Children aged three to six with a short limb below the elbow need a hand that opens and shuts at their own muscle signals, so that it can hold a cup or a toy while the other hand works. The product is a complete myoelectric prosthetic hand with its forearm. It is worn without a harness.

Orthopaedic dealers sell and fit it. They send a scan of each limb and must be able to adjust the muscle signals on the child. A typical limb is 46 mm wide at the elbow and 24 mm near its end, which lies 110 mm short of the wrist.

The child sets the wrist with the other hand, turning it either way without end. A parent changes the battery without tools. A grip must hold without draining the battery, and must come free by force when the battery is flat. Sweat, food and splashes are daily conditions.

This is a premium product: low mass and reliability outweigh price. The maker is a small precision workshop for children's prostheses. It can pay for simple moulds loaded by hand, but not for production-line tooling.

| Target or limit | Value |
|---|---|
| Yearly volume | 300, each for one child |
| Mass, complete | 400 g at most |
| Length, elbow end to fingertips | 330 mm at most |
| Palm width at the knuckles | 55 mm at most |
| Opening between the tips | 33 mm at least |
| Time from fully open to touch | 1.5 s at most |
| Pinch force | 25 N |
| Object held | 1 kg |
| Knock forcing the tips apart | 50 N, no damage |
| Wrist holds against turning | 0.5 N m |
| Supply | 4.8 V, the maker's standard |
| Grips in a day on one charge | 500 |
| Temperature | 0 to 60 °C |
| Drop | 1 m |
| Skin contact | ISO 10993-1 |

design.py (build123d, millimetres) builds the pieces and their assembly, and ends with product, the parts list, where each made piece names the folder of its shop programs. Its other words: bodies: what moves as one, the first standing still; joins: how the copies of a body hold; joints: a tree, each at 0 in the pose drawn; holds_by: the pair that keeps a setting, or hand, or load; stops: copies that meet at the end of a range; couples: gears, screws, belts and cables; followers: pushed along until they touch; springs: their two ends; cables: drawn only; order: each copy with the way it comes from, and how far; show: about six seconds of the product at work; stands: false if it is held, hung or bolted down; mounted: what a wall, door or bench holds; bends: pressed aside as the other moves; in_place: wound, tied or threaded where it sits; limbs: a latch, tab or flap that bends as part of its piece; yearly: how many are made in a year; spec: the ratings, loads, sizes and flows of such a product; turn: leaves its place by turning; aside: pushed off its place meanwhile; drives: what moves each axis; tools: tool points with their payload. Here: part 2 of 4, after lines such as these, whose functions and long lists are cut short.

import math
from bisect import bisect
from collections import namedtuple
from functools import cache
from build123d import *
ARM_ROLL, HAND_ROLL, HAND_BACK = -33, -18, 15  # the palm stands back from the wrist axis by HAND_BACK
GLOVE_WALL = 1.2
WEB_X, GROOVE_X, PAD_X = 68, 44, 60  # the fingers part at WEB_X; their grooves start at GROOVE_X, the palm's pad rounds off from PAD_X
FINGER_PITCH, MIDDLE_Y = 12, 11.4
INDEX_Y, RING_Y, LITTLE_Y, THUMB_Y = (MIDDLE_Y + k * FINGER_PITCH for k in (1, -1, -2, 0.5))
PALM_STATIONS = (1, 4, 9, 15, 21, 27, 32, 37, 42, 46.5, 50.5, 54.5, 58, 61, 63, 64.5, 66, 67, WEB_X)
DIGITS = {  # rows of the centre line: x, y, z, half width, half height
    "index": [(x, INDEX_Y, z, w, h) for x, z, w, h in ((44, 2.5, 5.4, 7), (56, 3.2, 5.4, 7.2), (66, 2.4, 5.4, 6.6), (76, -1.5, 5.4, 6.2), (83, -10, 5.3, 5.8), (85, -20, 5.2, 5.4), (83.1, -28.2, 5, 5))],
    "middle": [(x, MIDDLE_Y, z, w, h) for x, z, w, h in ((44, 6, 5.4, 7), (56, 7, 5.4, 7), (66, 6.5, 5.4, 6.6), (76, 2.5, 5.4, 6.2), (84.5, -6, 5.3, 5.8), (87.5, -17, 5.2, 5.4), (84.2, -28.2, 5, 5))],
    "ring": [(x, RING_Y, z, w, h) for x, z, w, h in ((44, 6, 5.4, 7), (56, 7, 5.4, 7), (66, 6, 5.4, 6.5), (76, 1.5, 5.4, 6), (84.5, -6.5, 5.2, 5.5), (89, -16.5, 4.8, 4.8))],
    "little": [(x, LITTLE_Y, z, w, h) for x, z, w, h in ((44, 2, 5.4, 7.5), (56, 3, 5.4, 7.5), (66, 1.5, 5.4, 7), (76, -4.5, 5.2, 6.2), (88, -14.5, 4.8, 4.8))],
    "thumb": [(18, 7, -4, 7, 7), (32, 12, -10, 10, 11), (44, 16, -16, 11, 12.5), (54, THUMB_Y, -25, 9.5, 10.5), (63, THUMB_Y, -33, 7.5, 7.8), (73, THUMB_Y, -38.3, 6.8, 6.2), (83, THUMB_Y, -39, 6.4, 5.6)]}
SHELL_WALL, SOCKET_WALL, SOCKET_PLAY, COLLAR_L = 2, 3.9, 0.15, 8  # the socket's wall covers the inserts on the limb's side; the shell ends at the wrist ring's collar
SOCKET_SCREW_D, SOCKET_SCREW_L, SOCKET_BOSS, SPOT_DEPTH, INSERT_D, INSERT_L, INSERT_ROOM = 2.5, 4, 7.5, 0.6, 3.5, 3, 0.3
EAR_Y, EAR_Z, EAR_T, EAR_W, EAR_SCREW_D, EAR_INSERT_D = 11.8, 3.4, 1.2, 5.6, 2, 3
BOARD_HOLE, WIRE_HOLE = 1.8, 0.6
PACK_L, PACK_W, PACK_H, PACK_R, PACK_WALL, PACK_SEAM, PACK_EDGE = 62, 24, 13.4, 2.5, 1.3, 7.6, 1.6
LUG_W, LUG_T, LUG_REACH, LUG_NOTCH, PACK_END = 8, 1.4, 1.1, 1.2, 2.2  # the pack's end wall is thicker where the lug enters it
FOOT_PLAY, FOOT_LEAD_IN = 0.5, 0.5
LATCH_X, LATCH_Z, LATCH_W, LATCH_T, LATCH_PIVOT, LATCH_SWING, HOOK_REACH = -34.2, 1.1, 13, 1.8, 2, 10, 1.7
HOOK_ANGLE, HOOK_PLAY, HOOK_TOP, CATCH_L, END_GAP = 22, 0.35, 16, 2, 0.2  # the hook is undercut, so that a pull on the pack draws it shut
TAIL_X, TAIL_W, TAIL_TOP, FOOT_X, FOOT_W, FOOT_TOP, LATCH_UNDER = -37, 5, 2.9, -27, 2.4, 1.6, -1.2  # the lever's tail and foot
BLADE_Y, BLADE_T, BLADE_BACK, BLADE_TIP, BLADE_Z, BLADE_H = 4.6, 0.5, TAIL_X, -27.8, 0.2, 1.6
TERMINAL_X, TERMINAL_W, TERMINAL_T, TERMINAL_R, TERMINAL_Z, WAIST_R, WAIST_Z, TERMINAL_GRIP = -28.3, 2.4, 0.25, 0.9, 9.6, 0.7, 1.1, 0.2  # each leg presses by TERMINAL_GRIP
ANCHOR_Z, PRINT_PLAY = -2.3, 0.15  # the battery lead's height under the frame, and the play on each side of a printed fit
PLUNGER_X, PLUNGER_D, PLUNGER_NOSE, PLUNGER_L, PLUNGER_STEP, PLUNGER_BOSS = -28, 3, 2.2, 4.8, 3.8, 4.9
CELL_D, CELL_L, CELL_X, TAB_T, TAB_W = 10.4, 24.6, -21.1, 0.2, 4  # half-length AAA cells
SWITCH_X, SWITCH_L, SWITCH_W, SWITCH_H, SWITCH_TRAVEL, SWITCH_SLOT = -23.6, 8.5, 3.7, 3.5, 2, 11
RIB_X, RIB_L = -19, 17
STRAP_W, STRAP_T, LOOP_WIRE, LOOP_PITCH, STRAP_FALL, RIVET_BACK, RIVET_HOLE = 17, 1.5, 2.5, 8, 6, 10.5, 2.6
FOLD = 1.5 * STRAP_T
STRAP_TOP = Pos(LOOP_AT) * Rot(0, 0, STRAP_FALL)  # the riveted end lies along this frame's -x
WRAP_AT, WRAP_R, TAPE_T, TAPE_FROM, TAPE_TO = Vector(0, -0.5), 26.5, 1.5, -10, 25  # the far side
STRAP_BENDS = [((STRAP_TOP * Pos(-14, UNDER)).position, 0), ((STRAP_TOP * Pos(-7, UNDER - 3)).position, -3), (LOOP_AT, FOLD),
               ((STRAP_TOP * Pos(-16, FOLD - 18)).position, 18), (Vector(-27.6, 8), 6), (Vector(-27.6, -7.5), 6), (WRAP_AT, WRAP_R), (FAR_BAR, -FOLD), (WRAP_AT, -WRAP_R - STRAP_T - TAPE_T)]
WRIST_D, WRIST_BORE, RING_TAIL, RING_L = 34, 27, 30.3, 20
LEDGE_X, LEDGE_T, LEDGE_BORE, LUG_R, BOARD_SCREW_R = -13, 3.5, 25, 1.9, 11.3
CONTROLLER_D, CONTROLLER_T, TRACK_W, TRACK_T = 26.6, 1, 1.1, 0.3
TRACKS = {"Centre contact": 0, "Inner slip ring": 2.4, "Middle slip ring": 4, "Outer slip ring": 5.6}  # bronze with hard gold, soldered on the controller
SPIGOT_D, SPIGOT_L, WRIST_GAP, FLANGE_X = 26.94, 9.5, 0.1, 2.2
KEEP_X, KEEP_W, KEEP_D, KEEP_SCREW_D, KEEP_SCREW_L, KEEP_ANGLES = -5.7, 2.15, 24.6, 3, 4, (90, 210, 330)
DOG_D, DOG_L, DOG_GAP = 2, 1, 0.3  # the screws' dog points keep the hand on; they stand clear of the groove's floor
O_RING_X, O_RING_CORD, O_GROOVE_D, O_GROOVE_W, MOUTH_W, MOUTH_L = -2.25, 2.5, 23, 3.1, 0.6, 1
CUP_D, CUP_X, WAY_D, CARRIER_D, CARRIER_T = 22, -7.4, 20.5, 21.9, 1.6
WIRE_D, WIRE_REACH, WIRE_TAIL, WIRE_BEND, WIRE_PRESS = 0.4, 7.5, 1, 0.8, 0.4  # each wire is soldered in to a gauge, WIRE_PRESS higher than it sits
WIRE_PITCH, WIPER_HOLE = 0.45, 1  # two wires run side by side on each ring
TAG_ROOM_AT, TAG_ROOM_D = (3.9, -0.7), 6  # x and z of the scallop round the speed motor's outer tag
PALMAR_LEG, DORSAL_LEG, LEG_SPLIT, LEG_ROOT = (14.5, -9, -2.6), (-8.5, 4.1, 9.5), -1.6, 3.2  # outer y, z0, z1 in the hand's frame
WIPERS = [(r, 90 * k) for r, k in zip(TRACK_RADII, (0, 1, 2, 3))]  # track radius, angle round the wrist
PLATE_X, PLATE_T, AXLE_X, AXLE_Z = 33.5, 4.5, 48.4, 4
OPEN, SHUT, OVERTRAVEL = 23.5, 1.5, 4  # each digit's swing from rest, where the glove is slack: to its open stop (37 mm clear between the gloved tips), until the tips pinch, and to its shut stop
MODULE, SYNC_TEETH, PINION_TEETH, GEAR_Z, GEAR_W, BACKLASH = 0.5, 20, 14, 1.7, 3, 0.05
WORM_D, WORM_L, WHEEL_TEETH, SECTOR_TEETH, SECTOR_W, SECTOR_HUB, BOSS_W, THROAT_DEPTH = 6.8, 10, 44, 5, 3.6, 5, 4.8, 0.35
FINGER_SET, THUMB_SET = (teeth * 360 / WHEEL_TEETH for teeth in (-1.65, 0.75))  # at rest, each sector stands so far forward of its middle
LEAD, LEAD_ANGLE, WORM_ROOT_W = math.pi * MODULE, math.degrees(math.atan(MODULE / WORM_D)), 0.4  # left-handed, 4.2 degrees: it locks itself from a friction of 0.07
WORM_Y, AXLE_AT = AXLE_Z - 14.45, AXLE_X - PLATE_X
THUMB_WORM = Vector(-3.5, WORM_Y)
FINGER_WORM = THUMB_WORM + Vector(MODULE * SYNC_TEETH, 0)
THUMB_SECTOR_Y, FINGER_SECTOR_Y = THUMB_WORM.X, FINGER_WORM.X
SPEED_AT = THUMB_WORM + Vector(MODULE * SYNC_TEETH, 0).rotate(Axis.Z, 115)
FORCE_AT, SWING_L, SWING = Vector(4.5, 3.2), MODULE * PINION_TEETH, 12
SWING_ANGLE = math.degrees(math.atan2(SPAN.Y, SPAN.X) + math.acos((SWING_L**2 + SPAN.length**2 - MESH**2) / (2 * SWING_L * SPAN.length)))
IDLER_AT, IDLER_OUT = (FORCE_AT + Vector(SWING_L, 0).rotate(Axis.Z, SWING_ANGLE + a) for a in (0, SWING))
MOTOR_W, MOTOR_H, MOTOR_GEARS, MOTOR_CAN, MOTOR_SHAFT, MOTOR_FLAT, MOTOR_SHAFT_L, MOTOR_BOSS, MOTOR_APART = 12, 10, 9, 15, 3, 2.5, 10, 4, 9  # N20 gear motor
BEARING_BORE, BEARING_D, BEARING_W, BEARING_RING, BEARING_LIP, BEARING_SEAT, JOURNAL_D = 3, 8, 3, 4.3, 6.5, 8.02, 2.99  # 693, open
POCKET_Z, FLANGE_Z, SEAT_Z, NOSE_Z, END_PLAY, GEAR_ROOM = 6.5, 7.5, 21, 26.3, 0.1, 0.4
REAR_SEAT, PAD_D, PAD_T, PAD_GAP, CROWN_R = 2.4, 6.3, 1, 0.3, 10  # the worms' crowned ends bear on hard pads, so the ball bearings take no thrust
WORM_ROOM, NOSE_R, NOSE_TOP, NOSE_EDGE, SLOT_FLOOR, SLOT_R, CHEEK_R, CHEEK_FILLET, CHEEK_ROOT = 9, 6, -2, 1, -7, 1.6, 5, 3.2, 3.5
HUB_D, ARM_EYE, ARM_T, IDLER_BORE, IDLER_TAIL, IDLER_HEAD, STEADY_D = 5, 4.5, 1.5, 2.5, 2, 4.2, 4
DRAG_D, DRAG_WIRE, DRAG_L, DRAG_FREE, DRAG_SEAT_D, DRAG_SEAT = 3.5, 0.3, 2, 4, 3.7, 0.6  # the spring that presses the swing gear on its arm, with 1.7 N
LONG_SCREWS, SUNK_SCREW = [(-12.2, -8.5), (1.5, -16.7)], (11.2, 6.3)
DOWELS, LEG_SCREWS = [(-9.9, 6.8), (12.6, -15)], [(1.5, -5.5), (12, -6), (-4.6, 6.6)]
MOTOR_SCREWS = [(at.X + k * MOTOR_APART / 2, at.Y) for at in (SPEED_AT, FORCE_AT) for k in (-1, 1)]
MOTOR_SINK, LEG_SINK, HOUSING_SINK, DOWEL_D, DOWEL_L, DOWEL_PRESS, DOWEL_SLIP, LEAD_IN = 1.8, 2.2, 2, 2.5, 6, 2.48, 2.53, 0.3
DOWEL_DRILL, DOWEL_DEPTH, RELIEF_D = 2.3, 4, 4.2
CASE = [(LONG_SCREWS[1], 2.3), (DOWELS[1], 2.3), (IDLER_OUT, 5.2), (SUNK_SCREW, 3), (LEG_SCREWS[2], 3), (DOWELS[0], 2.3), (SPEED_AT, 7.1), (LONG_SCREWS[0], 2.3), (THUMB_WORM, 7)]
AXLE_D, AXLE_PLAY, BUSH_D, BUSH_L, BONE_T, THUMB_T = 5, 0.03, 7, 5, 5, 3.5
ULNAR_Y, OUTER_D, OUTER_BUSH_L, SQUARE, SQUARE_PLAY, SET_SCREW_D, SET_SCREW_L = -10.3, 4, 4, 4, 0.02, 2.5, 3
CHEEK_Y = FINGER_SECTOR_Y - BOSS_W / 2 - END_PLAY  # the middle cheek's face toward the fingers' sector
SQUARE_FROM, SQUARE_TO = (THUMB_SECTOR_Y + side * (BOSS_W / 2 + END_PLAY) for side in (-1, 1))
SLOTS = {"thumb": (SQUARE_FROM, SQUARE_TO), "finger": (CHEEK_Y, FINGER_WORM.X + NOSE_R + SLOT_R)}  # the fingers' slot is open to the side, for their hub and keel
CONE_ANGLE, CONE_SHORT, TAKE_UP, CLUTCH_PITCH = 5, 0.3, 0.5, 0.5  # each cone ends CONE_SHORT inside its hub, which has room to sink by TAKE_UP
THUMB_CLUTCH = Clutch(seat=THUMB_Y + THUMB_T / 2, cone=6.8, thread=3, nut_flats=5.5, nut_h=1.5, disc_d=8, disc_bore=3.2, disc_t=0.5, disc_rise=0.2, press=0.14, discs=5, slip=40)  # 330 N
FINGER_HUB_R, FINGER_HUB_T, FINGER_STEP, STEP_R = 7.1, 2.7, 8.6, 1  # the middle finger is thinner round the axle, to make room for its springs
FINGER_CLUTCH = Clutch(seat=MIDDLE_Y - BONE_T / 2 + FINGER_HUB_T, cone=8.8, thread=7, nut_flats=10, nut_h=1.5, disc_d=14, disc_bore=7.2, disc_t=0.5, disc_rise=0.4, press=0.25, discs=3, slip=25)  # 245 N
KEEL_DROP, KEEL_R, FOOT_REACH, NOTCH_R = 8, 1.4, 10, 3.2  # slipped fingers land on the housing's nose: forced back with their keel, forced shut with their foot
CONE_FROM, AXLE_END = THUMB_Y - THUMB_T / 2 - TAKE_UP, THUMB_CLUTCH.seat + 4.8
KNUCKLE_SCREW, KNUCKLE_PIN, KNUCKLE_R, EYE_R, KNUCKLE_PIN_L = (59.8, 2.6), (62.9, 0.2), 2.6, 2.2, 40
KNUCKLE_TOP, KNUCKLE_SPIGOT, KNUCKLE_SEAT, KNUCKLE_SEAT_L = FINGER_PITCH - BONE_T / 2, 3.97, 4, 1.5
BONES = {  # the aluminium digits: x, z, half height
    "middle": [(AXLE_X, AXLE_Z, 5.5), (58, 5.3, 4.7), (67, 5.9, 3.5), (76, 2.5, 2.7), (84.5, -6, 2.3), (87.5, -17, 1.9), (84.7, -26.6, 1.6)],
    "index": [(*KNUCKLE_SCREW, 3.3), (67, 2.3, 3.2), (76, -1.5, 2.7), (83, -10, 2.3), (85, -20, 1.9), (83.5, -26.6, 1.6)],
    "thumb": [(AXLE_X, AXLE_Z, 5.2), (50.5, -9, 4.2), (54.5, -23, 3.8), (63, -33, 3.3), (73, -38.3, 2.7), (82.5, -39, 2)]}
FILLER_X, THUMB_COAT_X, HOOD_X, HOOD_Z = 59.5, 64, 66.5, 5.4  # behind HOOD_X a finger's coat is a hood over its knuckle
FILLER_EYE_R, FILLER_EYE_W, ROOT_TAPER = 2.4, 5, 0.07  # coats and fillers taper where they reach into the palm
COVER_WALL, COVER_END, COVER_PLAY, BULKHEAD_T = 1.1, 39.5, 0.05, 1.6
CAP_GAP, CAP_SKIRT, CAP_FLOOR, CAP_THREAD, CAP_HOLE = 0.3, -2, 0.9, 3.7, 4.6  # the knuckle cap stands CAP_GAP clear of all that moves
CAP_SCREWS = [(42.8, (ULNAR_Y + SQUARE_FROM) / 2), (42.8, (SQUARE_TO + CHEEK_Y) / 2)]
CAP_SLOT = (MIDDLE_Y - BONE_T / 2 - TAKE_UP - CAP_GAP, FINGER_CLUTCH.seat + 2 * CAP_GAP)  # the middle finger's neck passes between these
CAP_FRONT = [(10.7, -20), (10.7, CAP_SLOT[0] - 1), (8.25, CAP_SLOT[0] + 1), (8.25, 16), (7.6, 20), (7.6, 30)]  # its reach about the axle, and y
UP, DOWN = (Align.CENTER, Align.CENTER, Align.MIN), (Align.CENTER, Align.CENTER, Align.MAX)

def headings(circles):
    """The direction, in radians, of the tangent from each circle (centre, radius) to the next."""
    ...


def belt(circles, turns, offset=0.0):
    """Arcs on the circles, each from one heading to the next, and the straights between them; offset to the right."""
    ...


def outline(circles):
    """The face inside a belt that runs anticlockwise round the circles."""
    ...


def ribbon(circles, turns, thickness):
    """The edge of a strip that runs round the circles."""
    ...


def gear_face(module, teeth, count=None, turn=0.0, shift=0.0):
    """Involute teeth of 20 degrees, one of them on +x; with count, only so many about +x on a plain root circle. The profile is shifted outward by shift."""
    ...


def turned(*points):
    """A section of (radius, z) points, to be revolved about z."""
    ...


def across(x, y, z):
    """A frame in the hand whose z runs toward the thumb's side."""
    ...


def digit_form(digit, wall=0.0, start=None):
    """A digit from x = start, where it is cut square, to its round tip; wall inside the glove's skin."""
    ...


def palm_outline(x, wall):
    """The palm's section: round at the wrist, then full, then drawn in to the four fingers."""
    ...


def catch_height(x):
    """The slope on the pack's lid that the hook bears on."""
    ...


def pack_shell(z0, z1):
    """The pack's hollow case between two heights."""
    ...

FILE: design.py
def make_pack_tub():
    clips, seat = [(TERMINAL_X, side * BLADE_Y, 0) for side in (-1, 1)], 2 * TERMINAL_R + TERMINAL_T + PRINT_PLAY
    slot = [(FOOT_W / 2 + FOOT_PLAY + FOOT_LEAD_IN, 0), (FOOT_W / 2 + FOOT_PLAY, 1.6 * FOOT_LEAD_IN), (FOOT_W / 2 + FOOT_PLAY, FOOT_TOP + 1.2)]
    with BuildPart() as tub:
        add(pack_shell(0, PACK_SEAM))
        with Locations(*clips), Locations((0, 0, 1)):  # a shaft for each terminal
            Box(TERMINAL_W + 1.8, seat + 2.2, PACK_SEAM - 1.2, align=UP)
            with Locations((0.5, 0, 0)):
                Box(TERMINAL_W + 0.8, seat + 1.5, TERMINAL_Z - 0.7, align=UP)
        with Locations(*clips):
            Box(TERMINAL_W + 0.4, seat, PACK_H, align=UP, mode=Mode.SUBTRACT)
            Box(TERMINAL_W + 0.4, seat + 0.8, PACK_SEAM - 2, align=UP, mode=Mode.SUBTRACT)
        with Locations((PLUNGER_X, 0, 0.5)):  # the plunger's guide
            Cylinder(PLUNGER_BOSS / 2, PACK_SEAM - 0.5, align=UP)
        with Locations((PLUNGER_X, 0, FOOT_TOP + 2)):
            Cylinder(PLUNGER_D / 2 + PRINT_PLAY, PACK_H, align=UP, mode=Mode.SUBTRACT)
            Cylinder(PLUNGER_NOSE / 2 + PRINT_PLAY, 4, align=DOWN, mode=Mode.SUBTRACT)
        with BuildSketch(Plane.YZ.offset(FOOT_X + FOOT_PLAY)):  # slots for the lever's foot, with a lead-in, and for its blades
            Polygon(*[(-y, z) for y, z in slot[::-1]], *slot, align=None)
        extrude(amount=-6, mode=Mode.SUBTRACT)
        with Locations(*clips):
            Box(6, BLADE_T + 1, 3.2, align=(Align.MAX, Align.CENTER, Align.MIN), mode=Mode.SUBTRACT)
        with Locations((CELL_X, 0, 1)):  # the cells' end rib
            Box(1, PACK_W - 2, 3.2, align=(Align.MAX, Align.CENTER, Align.MIN))
        with Locations((PACK_L / 2, 0, PACK_SEAM)):  # notch for the frame's lug
            Box(2 * LUG_NOTCH, LUG_W + 0.5, LUG_T + 2 * PRINT_PLAY, align=DOWN, mode=Mode.SUBTRACT)
    return tub.part


def make_pack_lid():
    roof, end = PACK_H - PACK_WALL, -PACK_L / 2
    with BuildPart() as lid:
        add(pack_shell(PACK_SEAM, PACK_H))
        with Locations(*[(x, side * (PACK_W / 2 - PACK_WALL - 0.5), PACK_SEAM - 1.2) for x in (SWITCH_X - 1.5,) for side in (-1, 1)]):  # tongues into the tub
            Box(5, 0.9, roof - PACK_SEAM + 1.4, align=UP)
        with Locations((PACK_L / 2, 0, PACK_SEAM)):  # lets the lug out when the pack tilts
            Box(2 * LUG_NOTCH, LUG_W + 0.5, 0.6, align=UP, mode=Mode.SUBTRACT)
        with Locations((PLUNGER_X, 0, PACK_SEAM + 0.3)):  # the spring's pocket
            Cylinder(PLUNGER_BOSS / 2, roof - PACK_SEAM, align=UP)
            Cylinder(PLUNGER_D / 2 + PRINT_PLAY, roof - PACK_SEAM - 0.3, align=UP, mode=Mode.SUBTRACT)
        with BuildSketch(Plane.XZ):  # the catch under the lever's hook
            Polygon((end, roof), (end + PACK_WALL, roof), (end + CATCH_L, PACK_H), (end + 0.3, catch_height(end + 0.3)), (end, catch_height(end + 0.3) - 0.2), align=None)
        extrude(amount=LATCH_W / 2, both=True)
        with Locations((RIB_X, 0, PACK_H)):  # grip rib
            Cylinder(0.45, RIB_L, rotation=(90, 0, 0))
        with BuildSketch(Plane.XY.offset(PACK_H)):  # the switch's trough and slot
            with Locations((SWITCH_X, 0)):
                SlotOverall(SWITCH_SLOT, 2.6, rotation=90)
        extrude(amount=-0.4, mode=Mode.SUBTRACT)
        with Locations((SWITCH_X, 0, roof)):
            Box(2, SWITCH_TRAVEL + 2.6, PACK_WALL, align=UP, mode=Mode.SUBTRACT)
    return lid.part


WAIST_X = (BLADE_T + TERMINAL_T) / 2 + WAIST_R
TERMINAL_BENDS = [((WAIST_X, 0.15), 0), ((WAIST_X, WAIST_Z), -WAIST_R), ((0, TERMINAL_Z), TERMINAL_R), ((-WAIST_X, WAIST_Z), -WAIST_R), ((-WAIST_X, 0.15), 0)]


def make_pack_terminal():
    turns = headings(TERMINAL_BENDS)
    with BuildPart() as terminal:
        extrude(ribbon(TERMINAL_BENDS, [turns[0], *turns, turns[-1]], TERMINAL_T), TERMINAL_W / 2, dir=(0, 0, 1), both=True)
    return terminal.part


PLUNGER = [(0, 0), (PLUNGER_NOSE / 2 - 0.3, 0), (PLUNGER_NOSE / 2, 0.3), (PLUNGER_NOSE / 2, PLUNGER_STEP), (PLUNGER_D / 2, PLUNGER_STEP), (PLUNGER_D / 2, PLUNGER_L), (0, PLUNGER_L)]
SPRING_L, SPRING_D, SPRING_WIRE = PACK_H - PACK_WALL - FOOT_TOP - PLUNGER_L, 2.9, 0.4


def make_plunger():
    with BuildPart() as plunger:
        revolve(turned(*PLUNGER), Axis.Z)
    return plunger.part


def make_plunger_spring():
    return ring(SPRING_D - 2 * SPRING_WIRE, SPRING_D, SPRING_L)


def strap_turns():
    turns = headings(STRAP_BENDS)
    return [turns[0], *turns, math.radians(TAPE_FROM - 95)]


def make_strap():
    with BuildPart() as strap:
        with BuildSketch():
            add(ribbon(STRAP_BENDS, strap_turns(), STRAP_T))
        extrude(amount=STRAP_W / 2, both=True)
        with Locations(STRAP_TOP * Pos(-RIVET_BACK, FOLD - STRAP_T / 2) * Rot(90, 0, 0)):
            Cylinder(RIVET_HOLE / 2, 2.5 * STRAP_T, mode=Mode.SUBTRACT)
    return strap.part


def make_wrist_ring():
    tail, bore = RING_TAIL / 2, WRIST_BORE / 2
    with BuildPart() as part:
        revolve(turned((bore + MOUTH_W, 0), (WRIST_D / 2 - 0.3, 0), (WRIST_D / 2, -0.3), (WRIST_D / 2, -COLLAR_L), (tail, -COLLAR_L), (tail, 0.5 - RING_L), (tail - 0.5, -RING_L),
                       (bore, -RING_L), (bore, LEDGE_X - LEDGE_T), (BOARD_SCREW_R - LUG_R, LEDGE_X - LEDGE_T), (BOARD_SCREW_R - LUG_R, LEDGE_X), (bore, LEDGE_X), (bore, -MOUTH_L)), Axis.Z)
        with BuildSketch(Plane.XY.offset(LEDGE_X)):  # the ledge keeps two lugs for the controller
            Circle(LEDGE_BORE / 2)
            with Locations(*[(0, side * (BOARD_SCREW_R + 3)) for side in (-1, 1)]):
                SlotCenterToCenter(6, 2 * LUG_R - 0.2, rotation=90, mode=Mode.SUBTRACT)
            offset(amount=-1.6)
            offset(amount=1.6)
        extrude(amount=-LEDGE_T, mode=Mode.SUBTRACT)
        with Locations(*[(0, side * BOARD_SCREW_R, LEDGE_X) for side in (-1, 1)]):
            Cylinder(0.8, LEDGE_T, align=DOWN, mode=Mode.SUBTRACT)
        with Locations(*[Rot(0, 0, a) * Pos(bore - 1, 0, KEEP_X) * Rot(0, 90, 0) for a in KEEP_ANGLES]):
            Cylinder(KEEP_SCREW_D / 2, 6, align=UP, mode=Mode.SUBTRACT)
    return part.part


def make_controller_board():
    with BuildPart() as board:
        with BuildSketch():
            Circle(CONTROLLER_D / 2)
            with Locations((0, -BOARD_SCREW_R), (0, BOARD_SCREW_R)):
                Circle(BOARD_HOLE / 2, mode=Mode.SUBTRACT)
        extrude(amount=CONTROLLER_T)
    return board.part


def make_centre_contact():
    with BuildPart() as contact:
        Cylinder(TRACK_W, TRACK_T, align=UP)
    return contact.part


def slip_ring(name):
    return ring(2 * TRACKS[name] - TRACK_W, 2 * TRACKS[name] + TRACK_W, TRACK_T)


def wiper_foot(radius, angle):
    """Where a pair of contact wires stands in its board, so that their bows run on the track of that radius."""
    return Rot(0, 0, angle) * Pos(radius, -WIRE_REACH) * Rot(0, 0, 90)


def make_contact_board():
    with BuildPart() as board:
        with BuildSketch():
            Circle(CARRIER_D / 2)
            with Locations(*[wiper_foot(*w).position for w in WIPERS]):
                Circle(WIPER_HOLE / 2, mode=Mode.SUBTRACT)
        extrude(amount=CARRIER_T)
    return board.part


WIRE_DROP = CUP_X - CARRIER_T - (LEDGE_X + CONTROLLER_T + TRACK_T) - WIRE_D / 2
WIRE_BENDS = [((0, CARRIER_T + WIRE_TAIL), 0), ((WIRE_BEND, -0.2), WIRE_BEND), ((WIRE_REACH, WIRE_BEND - WIRE_DROP), WIRE_BEND), ((WIRE_REACH + 1.6, 0.9 - WIRE_DROP), 0)]


def make_contact_wire():
    turns = headings(WIRE_BENDS)
    path = Plane.XZ * Wire(belt(WIRE_BENDS, [turns[0], *turns, turns[-1]]))
    with BuildPart() as wire:
        with BuildSketch(Plane(path @ 0, z_dir=path % 0)):
            Circle(WIRE_D / 2)
        sweep(path=path)
    return wire.part


def leg_outline(z0, z1):
    """The flange and one leg of the wrist base, seen from the side, in the wrist's frame."""
    with BuildSketch() as face:
        with Locations((FLANGE_X, 0)):
            Rectangle(20, 2 * WRIST_D, align=(Align.MAX, Align.CENTER))
        with Locations(Rot(0, 0, HAND_BACK) * Pos(PLATE_X - PLATE_T, z0)):
            Rectangle(PLATE_X, z1 - z0, align=(Align.MAX, Align.MIN))
        fillet([v for v in face.vertices() if abs(v.X - FLANGE_X) < 0.01 and abs(v.Y) < WRIST_D / 2], LEG_ROOT)
    return face.face()


BASE_L = 31
BASE_OUTSIDE = [(SPIGOT_D / 2 - 0.4, -SPIGOT_L), (SPIGOT_D / 2, 0.4 - SPIGOT_L), (SPIGOT_D / 2, WRIST_GAP), (WRIST_D / 2, WRIST_GAP), (WRIST_D / 2, BASE_L)]
BASE_INSIDE = [(CUP_D / 2, -SPIGOT_L), (CUP_D / 2, CUP_X), (WAY_D / 2, CUP_X), (WAY_D / 2, FLANGE_X + 0.4), (0, FLANGE_X + 0.4)]


def make_wrist_base():
    with BuildPart() as base:
        revolve(turned(*BASE_OUTSIDE, (0, BASE_L), *BASE_INSIDE[::-1]).rotate(Axis.Y, 90), Axis.X)
        for x, width, root in ((KEEP_X, KEEP_W, KEEP_D), (O_RING_X, O_GROOVE_W, O_GROOVE_D)):
            with BuildSketch(Plane.YZ.offset(x)):
                Circle(WRIST_D / 2)
                Circle(root / 2, mode=Mode.SUBTRACT)
            extrude(amount=width / 2, both=True, mode=Mode.SUBTRACT)
        for y, z0, z1 in (PALMAR_LEG, DORSAL_LEG):  # each half keeps one leg
            way = math.copysign(1, y)
            with BuildSketch(Plane.XZ.offset(-LEG_SPLIT)):
                with Locations((FLANGE_X, 0)):
                    Rectangle(2 * BASE_L, 2 * WRIST_D, align=(Align.MIN, Align.CENTER))
                add(leg_outline(z0, z1), mode=Mode.SUBTRACT)
            extrude(amount=WRIST_D, dir=(0, way, 0), mode=Mode.SUBTRACT)
            with Locations((FLANGE_X + BASE_L, y + way * WRIST_D / 2, 0)):
                Box(2 * BASE_L, WRIST_D, 2 * WRIST_D, mode=Mode.SUBTRACT)
        with BuildSketch(Plane.XZ.offset(-DORSAL_LEG[0])):  # room round the speed motor's outer tag
            with Locations(TAG_ROOM_AT):
                Circle(TAG_ROOM_D / 2)
        extrude(amount=WRIST_D, dir=(0, -1, 0), mode=Mode.SUBTRACT)
        with Locations(*[Rot(0, -HAND_BACK, 0) * Plane.YZ.offset(PLATE_X - PLATE_T).location * Pos(*at) for at in LEG_SCREWS]):
            Cylinder(1, 4.5, align=DOWN, mode=Mode.SUBTRACT)
            Cylinder(0.8, 5.8, align=DOWN, mode=Mode.SUBTRACT)
    return base.part


def make_palm_cover():
    rear = Rot(0, HAND_BACK, 0) * Plane.YZ.offset(FLANGE_X).location
    lofts = [Solid.make_loft([palm_outline(x, wall) for x in PALM_STATIONS[:10]]) for wall in (GLOVE_WALL + COVER_PLAY, GLOVE_WALL + COVER_PLAY + COVER_WALL)]
    with BuildPart() as room:
        add(lofts[1])
        with BuildSketch(Plane.YZ.offset(PLATE_X - PLATE_T)):  # bulkhead behind the motor plate, keyed on the legs
            Rectangle(60, 60)
            with Locations((0.2, (PALMAR_LEG[1] + DORSAL_LEG[2]) / 2)):
                RectangleRounded(2 * PALMAR_LEG[0] + 0.2, DORSAL_LEG[2] - PALMAR_LEG[1] + 0.6, 0.5, mode=Mode.SUBTRACT)
            with Locations(LONG_SCREWS[1]):
                Circle(1.4, mode=Mode.SUBTRACT)  # clears that screw's tip
        extrude(amount=-BULKHEAD_T, mode=Mode.SUBTRACT)
    with BuildPart() as cover:
        add(lofts[0])
        with Locations(rear):
            Box(60, 60, 10, align=DOWN, mode=Mode.SUBTRACT)
        with Locations(Plane.YZ.offset(COVER_END)):
            Box(80, 80, 10, align=UP, mode=Mode.SUBTRACT)
        add(room.part, mode=Mode.SUBTRACT)
        with Locations((0, PALMAR_LEG[0] + 0.2, 0)):  # clears the root of the palmar leg
            Box(24, 8, 12, align=(Align.CENTER, Align.MAX, Align.MAX), mode=Mode.SUBTRACT)
        with Locations((COVER_END, THUMB_Y, -16)):  # the thumb swings into this notch
            Box(8, THUMB_T + 2, 14, mode=Mode.SUBTRACT)
        extrude(bone_place(THUMB_Y) * Rot(0, 0, -THUMB_CLUTCH.slip) * bone_outline("thumb"), THUMB_T / 2 + 1, both=True, mode=Mode.SUBTRACT)  # its end stops the slipping thumb
    return cover.part


def clutch_room():
    """(radius, y) of the room that both clutches turn in."""
    steps = [(FINGER_HUB_R, nut_seat(FINGER_CLUTCH)), (FINGER_CLUTCH.nut_flats / math.sqrt(3), CONE_FROM), (BONES["thumb"][0][2], THUMB_CLUTCH.seat),
             (THUMB_CLUTCH.disc_d / 2, nut_seat(THUMB_CLUTCH)), (THUMB_CLUTCH.nut_flats / math.sqrt(3), AXLE_END - 0.5), (THUMB_CLUTCH.thread / 2 + 0.5, AXLE_END + 0.1)]
    return [(FINGER_HUB_R + CAP_GAP, CAP_SLOT[0]), *((r + CAP_GAP, y + CAP_GAP / 2) for r, y in steps)]


def make_knuckle_cap():
    """Carries the palm cover on over the sectors and both clutches, so that the glove lies on nothing that turns."""
    axle, room, top, flange = Pos(AXLE_X, 0, AXLE_Z) * Rot(-90, 0, 0), clutch_room(), AXLE_Z + CHEEK_R, PLATE_X + FLANGE_Z + CAP_GAP
    side = [(0, room[0][1]), *room, (0, room[-1][1])]
    with BuildPart() as hollow:
        add(Solid.make_loft([palm_outline(x, GLOVE_WALL + COVER_PLAY + COVER_WALL) for x in (COVER_END, flange, GROOVE_X, AXLE_X - 1)]))
        with BuildSketch(Plane.XZ.offset(CAP_GAP - ULNAR_Y)):  # over the cheeks and the sectors
            add(outline([((PLATE_X, AXLE_Z), CHEEK_R + CAP_GAP), ((FILLER_X + 1, CAP_SKIRT), CHEEK_R + 1), ((AXLE_X, AXLE_Z), CHEEK_R + CAP_GAP)]))
        extrude(amount=ULNAR_Y - CAP_GAP - CAP_SLOT[1])
        with Locations(*[(flange, y, top) for _, y in CAP_SCREWS]):  # pads that stand on the cheeks
            Box(AXLE_X - flange, 4, 6, align=(Align.MIN, Align.CENTER, Align.MIN), mode=Mode.SUBTRACT)
        with Locations(*[(x, y, top + 0.8) for x, y in CAP_SCREWS]):
            Cylinder(2.6, 5, align=UP, mode=Mode.SUBTRACT)
    with BuildPart() as reach:
        revolve(axle * turned((0, CAP_FRONT[0][1]), *CAP_FRONT, (0, CAP_FRONT[-1][1])), Axis.Z.located(axle))
        with Locations((AXLE_X, 0, 0)):
            Box(20, 70, 40, align=(Align.MAX, Align.CENTER, Align.CENTER))
        with Locations((COVER_END + PRINT_PLAY, 0, CAP_SKIRT)):
            Box(30, 80, 30, align=(Align.MIN, Align.CENTER, Align.MIN), mode=Mode.INTERSECT)
    with BuildPart() as cap:
        add(Solid.make_loft([palm_outline(x, GLOVE_WALL + COVER_PLAY) for x in PALM_STATIONS[5:15]]))
        add(reach.part, mode=Mode.INTERSECT)
        add(hollow.part, mode=Mode.SUBTRACT)
        revolve(axle * turned(*side), Axis.Z.located(axle), mode=Mode.SUBTRACT)
        extrude(axle * turned(*room, *[(-r, y) for r, y in room[::-1]]), 10, dir=(0, 0, -1), mode=Mode.SUBTRACT)  # it is put on from the back of the hand
        with Locations((COVER_END, ULNAR_Y - 4, AXLE_Z + 0.5)):
            Box(30, THUMB_CLUTCH.seat + TAKE_UP - ULNAR_Y + 4, 10, align=(Align.MIN, Align.MIN, Align.MAX), mode=Mode.SUBTRACT)
        with Locations((AXLE_X + 1, CAP_SLOT[0], 0)):
            Box(20, CAP_SLOT[1] - CAP_SLOT[0], 20, align=Align.MIN, mode=Mode.SUBTRACT)
        with Locations(*[(x, y, top + CAP_FLOOR) for x, y in CAP_SCREWS]):
            Cylinder(1.65, 5, align=UP, mode=Mode.SUBTRACT)
            Cylinder(1, 5, mode=Mode.SUBTRACT)
    return cap.part


def swing_slot():
    with BuildSketch() as slot:
        with Locations((IDLER_AT + IDLER_OUT) / 2):
            SlotOverall((IDLER_OUT - IDLER_AT).length + IDLER_TAIL + 0.1, IDLER_TAIL + 0.3, rotation=SWING_ANGLE + SWING / 2 + 90)
    return slot.face()


def make_thrust_pad():
    with BuildPart() as pad:
        Cylinder(PAD_D / 2, PAD_T, align=UP)
    return pad.part


def make_motor_plate():
    with BuildPart() as plate:
        extrude(outline(CASE), -PLATE_T, dir=(0, 0, 1))
        with Locations(THUMB_WORM, FINGER_WORM):
            CounterBoreHole(BEARING_LIP / 2, BEARING_SEAT / 2, REAR_SEAT, REAR_SEAT + PAD_GAP + PAD_T)
            Cone(BEARING_SEAT / 2, BEARING_SEAT / 2 + LEAD_IN, LEAD_IN, align=DOWN, mode=Mode.SUBTRACT)
        with Locations(SPEED_AT, FORCE_AT):
            Hole(MOTOR_BOSS / 2 + 0.05)
        with Locations(*MOTOR_SCREWS):
            CounterBoreHole(0.9, 1.65, MOTOR_SINK)
        with Locations(*LEG_SCREWS):
            CounterBoreHole(1.15, 2.05, LEG_SINK)
        with Locations(*LONG_SCREWS, SUNK_SCREW):
            Hole(1)  # M2
        with Locations(*DOWELS):
            CounterSinkHole(DOWEL_PRESS / 2, DOWEL_PRESS / 2 + LEAD_IN, counter_sink_angle=90)
        extrude(swing_slot(), 2, dir=(0, 0, -1), mode=Mode.SUBTRACT)  # its ends stop the swing gear
    return plate.part


def gear_pocket():
    large, small = (MODULE * (teeth + 2) / 2 + GEAR_ROOM for teeth in (SYNC_TEETH, PINION_TEETH))
    with BuildSketch() as pocket:
        with Locations(THUMB_WORM, FINGER_WORM, SPEED_AT):
            Circle(large)
        add(outline([(IDLER_AT, small), (IDLER_OUT, small), (FORCE_AT, small)]))
        Polygon(THUMB_WORM, FINGER_WORM, IDLER_AT, FORCE_AT, SPEED_AT, align=None)
    return pocket.face()


def nose_outline():
    """The trough round both worms, with the block for the cheeks on it."""
    right, bottom = FINGER_WORM.X + NOSE_R, WORM_Y - NOSE_R
    with BuildSketch() as nose:
        Polygon((ULNAR_Y, bottom), (right, bottom), (right, NOSE_TOP), (CHEEK_Y, NOSE_TOP), (CHEEK_Y, AXLE_Z + CHEEK_R), (ULNAR_Y, AXLE_Z + CHEEK_R), align=None)
        fillet(nose.vertices().group_by(Axis.Y)[0], NOSE_R)
        fillet(nose.vertices().sort_by_distance((CHEEK_Y, NOSE_TOP, 0))[0], CHEEK_FILLET)
        with Locations(LONG_SCREWS[1]):
            Circle(RELIEF_D / 2, mode=Mode.SUBTRACT)
    return nose.face()


def cheek_relief():
    """What is cut away to round the cheeks about the axle: the housing's z and y."""
    with BuildSketch() as relief:
        with BuildLine():
            crown = CenterArc((AXLE_AT, AXLE_Z), CHEEK_R, 90, -90)
            FilletPolyline(crown @ 1, (AXLE_AT + CHEEK_R, NOSE_TOP), (NOSE_Z + 1, NOSE_TOP), radius=CHEEK_ROOT)
            Polyline((NOSE_Z + 1, NOSE_TOP), (NOSE_Z + 1, AXLE_Z + CHEEK_R + 1), (AXLE_AT, AXLE_Z + CHEEK_R + 1), crown @ 0)
        make_face()
    return relief.face()


def make_gear_housing():
    with BuildPart() as housing:
        extrude(outline(CASE), FLANGE_Z, dir=(0, 0, 1))
        with BuildSketch(Plane.XY.offset(FLANGE_Z)):
            add(nose_outline())
        extrude(amount=NOSE_Z - FLANGE_Z)
        chamfer(housing.edges().group_by(Axis.Z)[-1], NOSE_EDGE)  # the glove slides over this edge
        extrude(Plane.ZY * cheek_relief(), 20, both=True, mode=Mode.SUBTRACT)
        extrude(gear_pocket(), POCKET_Z, dir=(0, 0, 1), mode=Mode.SUBTRACT)
        extrude(swing_slot(), FLANGE_Z + 0.3, dir=(0, 0, 1), mode=Mode.SUBTRACT)  # the swing pin is stopped at both its ends
        with Locations(FORCE_AT):  # steadies the force pinion's nose
            Cylinder(STEADY_D / 2 + 0.05, FLANGE_Z + 0.3, align=UP, mode=Mode.SUBTRACT)
        with Locations(THUMB_WORM, FINGER_WORM):
            Cylinder(WORM_ROOM / 2, SEAT_Z, align=UP, mode=Mode.SUBTRACT)
            Cylinder(BEARING_SEAT / 2, SEAT_Z + BEARING_W, align=UP, mode=Mode.SUBTRACT)
            with Locations((0, 0, SEAT_Z)):
                Cone(BEARING_SEAT / 2 + LEAD_IN, BEARING_SEAT / 2, LEAD_IN, align=UP, mode=Mode.SUBTRACT)
            Cylinder(BEARING_LIP / 2, SEAT_Z + BEARING_W + PAD_GAP + PAD_T, align=UP, mode=Mode.SUBTRACT)
        for start, end in SLOTS.values():
            with BuildSketch(Plane.XZ.offset(-SLOT_FLOOR)):
                with Locations(((start + end) / 2, (FLANGE_Z + SEAT_Z) / 2)):
                    RectangleRounded(end - start, SEAT_Z - FLANGE_Z, SLOT_R)
            extrude(amount=-20, mode=Mode.SUBTRACT)
            with Locations((start, NOSE_TOP, FLANGE_Z + SLOT_R)):  # the feet land on this floor
                Box(end - start, 20, NOSE_Z, align=Align.MIN, mode=Mode.SUBTRACT)
        with Locations(*[Location((y, AXLE_Z + CHEEK_R, x - PLATE_X), (-90, 0, 0)) for x, y in CAP_SCREWS]):  # M1.6
            Cylinder(0.8, CAP_THREAD, align=DOWN, mode=Mode.SUBTRACT)
            Cylinder(0.625, CAP_HOLE, align=DOWN, mode=Mode.SUBTRACT)
        with Locations(Location((THUMB_WORM.X, AXLE_Z, AXLE_AT), (0, 90, 0))):
            Cylinder(BUSH_D / 2, 24, mode=Mode.SUBTRACT)
        with Locations(Location((ULNAR_Y, AXLE_Z, AXLE_AT), (0, -90, 0))):
            CounterSinkHole(BUSH_D / 2, BUSH_D / 2 + LEAD_IN, 1, 90)
        with Locations(*LONG_SCREWS, SUNK_SCREW):
            Cylinder(1.15, FLANGE_Z, align=UP, mode=Mode.SUBTRACT)
        with Locations((*SUNK_SCREW, FLANGE_Z)):
            Cylinder(2.05, HOUSING_SINK, align=DOWN, mode=Mode.SUBTRACT)
        with Locations(*[Location(at, (180, 0, 0)) for at in DOWELS]):
            CounterSinkHole(DOWEL_SLIP / 2, DOWEL_SLIP / 2 + LEAD_IN, DOWEL_DEPTH, 90)
        with Locations(*DOWELS):
            Cylinder(DOWEL_DRILL / 2, DOWEL_DEPTH + 0.6, align=UP, mode=Mode.SUBTRACT)
    return housing.part


def shaft_bore():
    """The N20's shaft with its flat."""
    with BuildSketch() as bore:
        Circle(MOTOR_SHAFT / 2 + 0.01)
        with Locations((0, MOTOR_FLAT - MOTOR_SHAFT / 2 + 0.01)):
            Rectangle(MOTOR_SHAFT * 2, 2, align=(Align.CENTER, Align.MIN), mode=Mode.SUBTRACT)
    return bore.face()


def pinion(teeth, rear_hub, steadied=False):
    """A pinion whose hubs keep it between the motor plate and the housing; a steadied one has a nose that runs in the housing."""
    with BuildPart() as gear:
        with BuildSketch(Plane.XY.offset(GEAR_Z)):
            add(gear_face(MODULE, teeth))
        extrude(amount=GEAR_W)
        with Locations((0, 0, GEAR_Z)):
            Cylinder(rear_hub / 2, GEAR_Z - END_PLAY, align=DOWN)
            Cylinder(HUB_D / 2, POCKET_Z - GEAR_Z - END_PLAY, align=UP)
            if steadied:
                Cylinder(STEADY_D / 2, FLANGE_Z - GEAR_Z - END_PLAY, align=UP)
        extrude(shaft_bore(), FLANGE_Z, dir=(0, 0, 1), mode=Mode.SUBTRACT)
        with Locations(Location((0, 0, END_PLAY), (180, 0, 0))):
            CounterSinkHole(0.5, (MOTOR_SHAFT + LEAD_IN) / 2, counter_sink_angle=90)
    return gear.part

def make_speed_pinion():
    return pinion(SYNC_TEETH, HUB_D)


def make_force_pinion():
    return pinion(PINION_TEETH, ARM_EYE - 0.05, steadied=True)


def make_swing_gear():
    with BuildPart() as gear:
        with BuildSketch():
            add(gear_face(MODULE, PINION_TEETH))
            Circle(IDLER_BORE / 2, mode=Mode.SUBTRACT)
        extrude(amount=GEAR_W)
        with Locations((0, 0, GEAR_W)):  # seat of the drag spring
            Cylinder(DRAG_SEAT_D / 2, DRAG_SEAT, align=DOWN, mode=Mode.SUBTRACT)
    return gear.part


def make_drag_spring():
    return ring(DRAG_D - 2 * DRAG_WIRE, DRAG_D, DRAG_L)


SWING_ARM = [((0, 0), 3.7), ((SWING_L, 0), 2.6)]


def make_swing_arm():
    with BuildPart() as arm:
        with BuildSketch():
            add(outline(SWING_ARM))
            Circle(ARM_EYE / 2, mode=Mode.SUBTRACT)
            with Locations((SWING_L, 0)):
                Circle(IDLER_TAIL / 2, mode=Mode.SUBTRACT)
        extrude(amount=ARM_T)
    return arm.part


PIN_NECK, PIN_HEAD, PIN_TOP, TAIL_R = GEAR_W - DRAG_SEAT + DRAG_L, POCKET_Z - ARM_T - 2 * END_PLAY, FLANGE_Z - ARM_T - 2 * END_PLAY, IDLER_TAIL / 2 + 0.015
SWING_PIN = [(TAIL_R - 0.2, -3.2), (TAIL_R, -2.9), (TAIL_R, 0), (IDLER_BORE / 2 - 0.02, 0), (IDLER_BORE / 2 - 0.02, PIN_NECK), (IDLER_HEAD / 2, PIN_NECK), (IDLER_HEAD / 2, PIN_HEAD),
             (TAIL_R, PIN_HEAD), (TAIL_R, PIN_TOP)]


def make_swing_pin():
    with BuildPart() as pin:
        revolve(turned((0, SWING_PIN[0][1]), *SWING_PIN, (0, SWING_PIN[-1][1])), Axis.Z)
    return pin.part


WORM_ENDS = (-REAR_SEAT - PAD_GAP, SEAT_Z + BEARING_W + PAD_GAP - END_PLAY)
CROWN_EDGE = JOURNAL_D / 2 - LEAD_IN


def crown(end, way):
    """(radius, z) on the crown at one end of a worm shaft, from the axis out."""
    return [(r, end - way * (CROWN_R - math.sqrt(CROWN_R**2 - r**2))) for r in (0, CROWN_EDGE / 2, CROWN_EDGE)]


def worm_blank():
    """(radius, z) from the rear crown to the front one; the shoulders stand clear of the bearings."""
    journal, shoulder, gear, tip = JOURNAL_D / 2, 2.1, MODULE * (SYNC_TEETH + 2) / 2, WORM_D / 2 + MODULE
    rear, front, start, end = BEARING_W - REAR_SEAT + PAD_GAP, SEAT_Z - PAD_GAP - END_PLAY, AXLE_AT - WORM_L / 2, AXLE_AT + WORM_L / 2
    first, last = crown(WORM_ENDS[0], -1)[-1], crown(WORM_ENDS[1], 1)[-1]
    return [first, (journal, first[1] + LEAD_IN), (journal, rear), (shoulder, rear), (shoulder, GEAR_Z), (gear, GEAR_Z), (gear, GEAR_Z + GEAR_W), (shoulder, GEAR_Z + GEAR_W), (shoulder, start),
            (tip, start), (tip, end), (shoulder, end), (shoulder, front), (journal, front), (journal, last[1] - LEAD_IN), last]


def make_worm_shaft():
    blank, root, flare = worm_blank(), WORM_D / 2 - 1.25 * MODULE, math.tan(math.radians(20))
    depth = 2.25 * MODULE + 0.2
    groove = Solid.sweep(turned((root, -WORM_ROOT_W / 2), (root + depth, -WORM_ROOT_W / 2 - depth * flare), (root + depth, WORM_ROOT_W / 2 + depth * flare), (root, WORM_ROOT_W / 2)),
                         Wire([Edge.make_helix(LEAD, LEAD, root, lefthand=True)]), is_frenet=True)
    with BuildPart() as shaft:
        with BuildSketch(Plane.XZ.rotated((0, 0, 100))):
            with BuildLine():
                Polyline(*blank)
                for end, way in zip(WORM_ENDS, (-1, 1)):
                    ThreePointArc(*crown(end, way))
                Line(*[(0, end) for end in WORM_ENDS])
            make_face()
        revolve(axis=Axis.Z)
        for k in range(-4, 4):
            add(Pos(0, 0, AXLE_AT + k * LEAD) * groove, mode=Mode.SUBTRACT)
        with BuildSketch(Plane.XY.offset(GEAR_Z)):
            Circle(MODULE * SYNC_TEETH)
            add(gear_face(MODULE, SYNC_TEETH), mode=Mode.SUBTRACT)
        extrude(amount=GEAR_W, mode=Mode.SUBTRACT)
    return shaft.part


WHEEL_M = MODULE / math.cos(math.radians(LEAD_ANGLE))
WHEEL_TIP, THROAT_R, FAN = WHEEL_M * WHEEL_TEETH / 2 + MODULE - 0.02, WORM_D / 2, 17.8
WHEEL_RIM, THROAT_W = WHEEL_TIP + THROAT_DEPTH, 2 * math.sqrt(THROAT_R**2 - (THROAT_R - THROAT_DEPTH)**2)
STOP_REACH, STOP_R, NOTCH_REACH = 7.6, 1.2, 3.7  # the foot of each sector, and the notch behind it: forward from the axle as the foot lands


def sector_place(y, turn):
    """A sector on the axle: its x points down, turned forward by turn."""
    return Pos(AXLE_X, y, AXLE_Z) * Rot(-90, 0, 0) * Rot(0, 0, 90 - turn)


FINGER_SECTOR, THUMB_SECTOR = sector_place(FINGER_SECTOR_Y, FINGER_SET), sector_place(THUMB_SECTOR_Y, THUMB_SET)


def sector_outline(body):
    """What is kept of the turned wheel: a fan that reaches past its rim, on the circles of the body."""
    corners = [Vector(WHEEL_RIM + 0.2, 0).rotate(Axis.Z, a) for a in (-FAN, 0, FAN)]
    circles = [(corners[2], 0), *body, (corners[0], 0)]
    turns = headings(circles)
    return Face(Wire([*belt(circles, [turns[0], *turns, turns[-1]]), Edge.make_three_point_arc(*corners)]))


def sector_foot(turn):
    """The circles of a foot that lies flat on the housing's nose when its sector stands at that turn."""
    drop = AXLE_Z - NOSE_TOP
    return [(Vector(drop - r, -reach).rotate(Axis.Z, turn), r) for reach, r in ((STOP_REACH, STOP_R), (NOTCH_REACH, -SLOT_R))]


THUMB_BODY = [((0, 0), SECTOR_HUB), *sector_foot(THUMB_SET - OPEN)]  # stops the opening hand
FINGER_BODY = [((0, 0), SECTOR_HUB), *sector_foot(FINGER_SET - OVERTRAVEL)]  # stops the closing hand when a digit has slipped away


def sector(body):
    """Five teeth of a worm wheel: tips, flanks and roots wrap round the worm."""
    def teeth(z):
        twist = math.degrees(math.asin(z / THROAT_R)) / WHEEL_TEETH
        return Pos(0, 0, z) * gear_face(WHEEL_M, WHEEL_TEETH, SECTOR_TEETH + 2, -twist, THROAT_R - math.sqrt(THROAT_R**2 - z**2)).outer_wire()

    half = SECTOR_W / 2
    with BuildPart() as part:
        with BuildSketch(Plane.YZ):
            with BuildLine():
                throat = ThreePointArc((WHEEL_RIM, -THROAT_W / 2), (WHEEL_TIP, 0), (WHEEL_RIM, THROAT_W / 2))
                Polyline(throat @ 1, (WHEEL_RIM, half + 1), (0, half + 1), (0, -half - 1), (WHEEL_RIM, -half - 1), throat @ 0)
            make_face()
        revolve(axis=Axis.Z)
        extrude(sector_outline(body), SECTOR_W, dir=(0, 0, 1), both=True, mode=Mode.INTERSECT)
        add(Solid.make_loft([teeth(k * half / 2) for k in range(-2, 3)]), mode=Mode.INTERSECT)
    return part.part


def cone_radius(clutch, y):
    return clutch.cone / 2 + (clutch.seat - y) * math.tan(math.radians(CONE_ANGLE))


def nut_seat(clutch):
    return clutch.seat + clutch.discs * (clutch.disc_t + clutch.disc_rise - clutch.press)


def cone_and_stud(clutch, start, end):
    """(radius, y) from the large end of a clutch's cone to the end of its thread."""
    thread, cone_to = clutch.thread / 2, clutch.seat - CONE_SHORT
    return [(cone_radius(clutch, start), start), (cone_radius(clutch, cone_to), cone_to), (thread, cone_to), (thread, end - LEAD_IN), (thread - LEAD_IN, end)]


SECTOR_NAVE = [(r, y - FINGER_SECTOR_Y) for r, y in cone_and_stud(FINGER_CLUTCH, FINGER_SECTOR_Y + SECTOR_W / 2, CONE_FROM - END_PLAY)]
BOSS_R = SECTOR_HUB - 0.1  # the bosses keep the teeth out of the slots' round corners


def make_finger_sector():
    with BuildPart() as part:
        add(sector(FINGER_BODY))
        Cylinder(BOSS_R, BOSS_W / 2, align=DOWN)
        revolve(turned((0, SECTOR_NAVE[0][1]), *SECTOR_NAVE, (0, SECTOR_NAVE[-1][1])), Axis.Z)
        with Locations(Location((0, 0, -BOSS_W / 2), (180, 0, 0))):  # it runs on the axle
            CounterSinkHole(AXLE_D / 2, AXLE_D / 2 + LEAD_IN, counter_sink_angle=90)
    return part.part


def square_bore():
    with BuildSketch() as bore:
        RectangleRounded(SQUARE + SQUARE_PLAY, SQUARE + SQUARE_PLAY, 0.5)
    return bore.face()


def make_thumb_sector():
    with BuildPart() as part:
        add(sector(THUMB_BODY))
        Cylinder(BOSS_R, BOSS_W)
        extrude(square_bore(), BOSS_W, both=True, mode=Mode.SUBTRACT)
        with Locations(Rot(0, -90, 0)):  # M2.5
            Cylinder(SET_SCREW_D / 2, 2 * SECTOR_HUB, align=UP, mode=Mode.SUBTRACT)
    return part.part


def axle_profile():
    """(radius, y) from the little finger's end: outer journal, square, main journal, cone and thread."""
    outer, main = (OUTER_D - AXLE_PLAY) / 2, (AXLE_D - AXLE_PLAY) / 2
    return [(outer - LEAD_IN, ULNAR_Y), (outer, ULNAR_Y + LEAD_IN), (outer, SQUARE_FROM), (main - LEAD_IN, SQUARE_FROM), (main, SQUARE_FROM + LEAD_IN), (main, CONE_FROM),
            *cone_and_stud(THUMB_CLUTCH, CONE_FROM, AXLE_END)]


def make_axle():
    with BuildPart() as axle:
        revolve(turned((0, ULNAR_Y), *axle_profile(), (0, AXLE_END)), Axis.Z)
        with BuildSketch(Plane.XY.offset(SQUARE_FROM)):
            Circle(AXLE_D)
            Rectangle(SQUARE - SQUARE_PLAY, SQUARE - SQUARE_PLAY, mode=Mode.SUBTRACT)
        extrude(amount=SQUARE_TO - SQUARE_FROM, mode=Mode.SUBTRACT)
    return axle.part


def bone_outline(digit):
    """An aluminium digit from the side: x toward the fingertips, y up, from the axle."""
    rows = [(Vector(x - AXLE_X, z - AXLE_Z), half) for x, z, half in BONES[digit]]
    line = Edge.make_spline([at for at, _ in rows])
    ways = [line % line.param_at_point(at) for at, _ in rows]
    sides = [[at + way.rotate(Axis.Z, turn) * half for (at, half), way in zip(rows, ways)] for turn in (-90, 90)]
    ends = [Edge.make_three_point_arc(sides[0][k], rows[k][0] + ways[k] * rows[k][1] * out, sides[1][k]) for k, out in ((0, -1), (-1, 1))]
    return Face(Wire([*(Edge.make_spline(side, [ways[0], ways[-1]]) for side in sides), *ends]))


def from_axle(at):
    return at[0] - AXLE_X, at[1] - AXLE_Z


def bone_place(y):
    return Pos(AXLE_X, y, AXLE_Z) * Rot(90, 0, 0)


def knuckle_outline():
    return outline([(from_axle(KNUCKLE_SCREW), KNUCKLE_R), (from_axle(KNUCKLE_PIN), EYE_R)])


def finger_root():
    """The middle finger's hub, keel, foot and the eye of the knuckle pin."""
    drop, wall = AXLE_Z - NOSE_TOP, SEAT_Z - AXLE_AT
    under, ahead = Vector(0, -1).rotate(Axis.Z, OVERTRAVEL), Vector(1, 0).rotate(Axis.Z, -FINGER_CLUTCH.slip)
    notch = Axis(under * (drop + NOTCH_R), under.rotate(Axis.Z, 90)).intersect(Plane(ahead * (wall + NOTCH_R), z_dir=ahead))
    keel, foot = Vector(wall - KEEL_R, -KEEL_DROP).rotate(Axis.Z, -FINGER_CLUTCH.slip), Vector(FOOT_REACH + 1, -drop - NOTCH_R).rotate(Axis.Z, OVERTRAVEL)
    return outline([((0, 0), FINGER_HUB_R), (keel, KEEL_R), (notch, -NOTCH_R), (foot, -NOTCH_R), (from_axle(KNUCKLE_PIN), EYE_R),
                    *((from_axle(BONES["middle"][k]), 0) for k in (2, 1))])


def digit_outline(digit):
    """A digit with its root; the inside corners are round."""
    if digit == "thumb":
        return bone_outline(digit)
    faces = bone_outline(digit), finger_root() if digit == "middle" else knuckle_outline()
    with BuildSketch() as side:
        add(faces)
        fillet([v for v in side.vertices() if all(face.outer_wire().distance_to(v) < 1e-4 for face in faces)], SLOT_R)
    return side.face()


def bone(digit):
    with BuildPart() as part:
        extrude(digit_outline(digit), (THUMB_T if digit == "thumb" else BONE_T) / 2, dir=(0, 0, 1), both=True)
        if digit == "index":  # its boss reaches the middle finger, where spigot and knuckle pin carry the pinch
            extrude(knuckle_outline(), KNUCKLE_TOP, dir=(0, 0, 1))
            with Locations(from_axle(KNUCKLE_SCREW)):
                Cylinder(KNUCKLE_SPIGOT / 2, KNUCKLE_TOP + KNUCKLE_SEAT_L - 0.2, align=UP)
    return part.part


def make_middle_finger():
    seat = BONE_T / 2 - FINGER_HUB_T
    with BuildPart() as finger:
        add(bone("middle"))
        with BuildSketch(Plane.XZ):
            with Locations((FINGER_STEP, seat)):
                RectangleRounded(3 * FINGER_STEP, BONE_T, STEP_R, align=Align.MAX)
        extrude(amount=2 * FINGER_STEP, both=True, mode=Mode.SUBTRACT)
        with Locations((0, 0, seat)):
            Cone(FINGER_CLUTCH.cone / 2, cone_radius(FINGER_CLUTCH, FINGER_CLUTCH.seat - FINGER_HUB_T), FINGER_HUB_T, align=UP, mode=Mode.SUBTRACT)
        with Locations(from_axle(KNUCKLE_SCREW)):  # M2
            Hole(1)
        with Locations(from_axle(KNUCKLE_PIN)):
            Hole(DOWEL_SLIP / 2)
        with Locations((*from_axle(KNUCKLE_SCREW), -BONE_T / 2)):
            Cylinder(KNUCKLE_SEAT / 2, KNUCKLE_SEAT_L, align=UP, mode=Mode.SUBTRACT)
    return finger.part


def make_finger_clutch_nut():
    with BuildPart() as nut:
        with BuildSketch():
            RegularPolygon(FINGER_CLUTCH.nut_flats / 2, 6, major_radius=False)
            Circle(FINGER_CLUTCH.thread / 2, mode=Mode.SUBTRACT)  # M7 x 0.5
        extrude(amount=FINGER_CLUTCH.nut_h)
    return nut.part


def make_index_finger():
    with BuildPart() as finger:
        add(bone("index"))
        with Locations(from_axle(KNUCKLE_PIN)):
            Hole(DOWEL_SLIP / 2)
        with Locations(Location((*from_axle(KNUCKLE_SCREW), -BONE_T / 2), (180, 0, 0))):
            CounterBoreHole(1.1, 2.05, LEG_SINK)
    return finger.part


def make_thumb():
    with BuildPart() as thumb:
        add(bone("thumb"))
        Cone(THUMB_CLUTCH.cone / 2, cone_radius(THUMB_CLUTCH, THUMB_CLUTCH.seat - THUMB_T), THUMB_T, mode=Mode.SUBTRACT)
    return thumb.part


def coat_form(digit):
    if digit == "thumb":
        return digit_form(digit, GLOVE_WALL, THUMB_COAT_X)
    with BuildPart() as form:
        add(digit_form(digit, GLOVE_WALL, FILLER_X))
        with BuildSketch(Plane.XZ):
            with Locations((HOOD_X, HOOD_Z)):
                RectangleRounded(20, 20, KNUCKLE_R, align=Align.MAX)
        extrude(amount=-2 * INDEX_Y, mode=Mode.SUBTRACT)
    return form.part


def coat(digit):
    with BuildPart() as part:
        add(coat_form(digit))
        add(bone_place(DIGITS[digit][-1][1]) * bone(digit), mode=Mode.SUBTRACT)
    return part.part


def make_index_finger_coat():
    return coat("index")


def make_middle_finger_coat():
    return coat("middle")


def make_thumb_coat():
    return coat("thumb")


def filler(digit):
    with BuildPart() as part:
        add(digit_form(digit, GLOVE_WALL + 0.02, FILLER_X))
        with BuildSketch(Plane.XZ.offset(-DIGITS[digit][0][1])):  # its eye on the knuckle pin
            add(outline([(KNUCKLE_PIN, FILLER_EYE_R), ((KNUCKLE_PIN[0], AXLE_Z), FILLER_EYE_R)]))
        extrude(amount=FILLER_EYE_W / 2, both=True)
        with Locations(Location((KNUCKLE_PIN[0], DIGITS[digit][0][1], KNUCKLE_PIN[1]), (90, 0, 0))):
            Cylinder(DOWEL_D / 2 - 0.15, FINGER_PITCH, mode=Mode.SUBTRACT)
    return part.part


def make_ring_finger_filler():
    return filler("ring")


def make_little_finger_filler():
    return filler("little")


def ring(bore, outside, length):
    with BuildPart() as part:
        Cylinder(outside / 2, length, align=UP)
        Cylinder(bore / 2, length, align=UP, mode=Mode.SUBTRACT)
    return part.part


def insert(thread, outside):
    """Heat-set insert."""
    with BuildPart() as part:
        Cylinder(outside / 2, INSERT_L, align=DOWN)
        Cylinder(thread / 2, INSERT_L, align=DOWN, mode=Mode.SUBTRACT)
    return part.part


def cap_screw(d, length):
    """ISO 4762."""
    with BuildPart() as screw:
        Cylinder({1.6: 3, 2: 3.8}[d] / 2, d, align=UP)
        Cylinder(d / 2, length, align=DOWN)
        chamfer(screw.edges().group_by(Axis.Z)[0] + screw.edges().group_by(Axis.Z)[-1], 0.11 * d)
        with BuildSketch(Plane.XY.offset(d)):
            RegularPolygon(0.75, 6, major_radius=False)
        extrude(amount=-0.55 * d, mode=Mode.SUBTRACT)
    return screw.part


def make_socket_screw():
    """ISO 7380."""
    with BuildPart() as screw:
        Cylinder(2.35, 1.4, align=UP)
        fillet(screw.edges().group_by(Axis.Z)[-1], 1.15)
        Cylinder(SOCKET_SCREW_D / 2, SOCKET_SCREW_L, align=DOWN)
        chamfer(screw.edges().group_by(Axis.Z)[0], 0.3)
        with BuildSketch(Plane.XY.offset(1.4)):
            RegularPolygon(0.75, 6, major_radius=False)
        extrude(amount=-1, mode=Mode.SUBTRACT)
    return screw.part


def make_electrode_screw():
    """ISO 7045."""
    with BuildPart() as screw:
        Cylinder(2, 1.6, align=UP)
        fillet(screw.edges().group_by(Axis.Z)[-1], 0.8)
        Cylinder(EAR_SCREW_D / 2, 4, align=DOWN)
        chamfer(screw.edges().group_by(Axis.Z)[0], 0.22)
        with BuildSketch(Plane.XY.offset(1.6)):
            Rectangle(1.9, 0.45)
            Rectangle(0.45, 1.9)
        extrude(amount=-1, mode=Mode.SUBTRACT)
    return screw.part


def set_screw(d, length, key):
    """ISO 4026."""
    with BuildPart() as screw:
        Cylinder(d / 2, length, align=DOWN)
        chamfer(screw.edges().group_by(Axis.Z)[0], 0.12 * d)
        with BuildSketch():
            RegularPolygon(key / 2, 6, major_radius=False)
        extrude(amount=-0.39 * length, mode=Mode.SUBTRACT)
    return screw.part


def make_wrist_screw():
    """ISO 4028, standing on its dog point."""
    with BuildPart() as screw:
        with Locations((0, 0, KEEP_SCREW_L)):
            add(set_screw(KEEP_SCREW_D, KEEP_SCREW_L - DOG_L, 1.5))
        Cylinder(DOG_D / 2, DOG_L, align=UP)
    return screw.part


def disc_spring(clutch):
    """DIN 2093, drawn unloaded about its middle."""
    low, outer, inner = -(clutch.disc_t + clutch.disc_rise) / 2, clutch.disc_d / 2, clutch.disc_bore / 2
    with BuildPart() as disc:
        revolve(turned((outer, low), (outer, low + clutch.disc_t), (inner, -low), (inner, low + clutch.disc_rise)), Axis.Z)
    return disc.part


def stacked(clutch):
    """Places of a clutch's discs, each facing the other way; the first has its rim on the digit."""
    height = clutch.disc_t + clutch.disc_rise
    return [across(AXLE_X, clutch.seat + height / 2 + k * (height - clutch.press), AXLE_Z) * Rot(180 * (k % 2), 0, 0) for k in range(clutch.discs)]


def make_clutch_nut():
    """ISO 4035."""
    flats, corners, bore, height = THUMB_CLUTCH.nut_flats / 2, THUMB_CLUTCH.nut_flats / math.sqrt(3) + 0.1, THUMB_CLUTCH.thread / 2, THUMB_CLUTCH.nut_h
    with BuildPart() as nut:
        with BuildSketch():
            RegularPolygon(flats, 6, major_radius=False)
        extrude(amount=height)
        revolve(turned((bore, 0), (flats - 0.02, 0), (corners, 0.4), (corners, height - 0.4), (flats - 0.02, height), (bore, height)), Axis.Z, mode=Mode.INTERSECT)
    return nut.part


def dowel(length):
    with BuildPart() as pin:
        Cylinder(DOWEL_D / 2, length, align=UP)
        chamfer(pin.edges().filter_by(GeomType.CIRCLE), DOWEL_D / 10)
    return pin.part


def bush(bore, length):
    with BuildPart() as part:
        add(ring(bore, BUSH_D, length))
        chamfer(part.edges().filter_by(GeomType.CIRCLE), 0.2)
    return part.part


def o_ring(bore, cord):
    with BuildPart() as part:
        Torus((bore + cord) / 2, cord / 2)
    return part.part
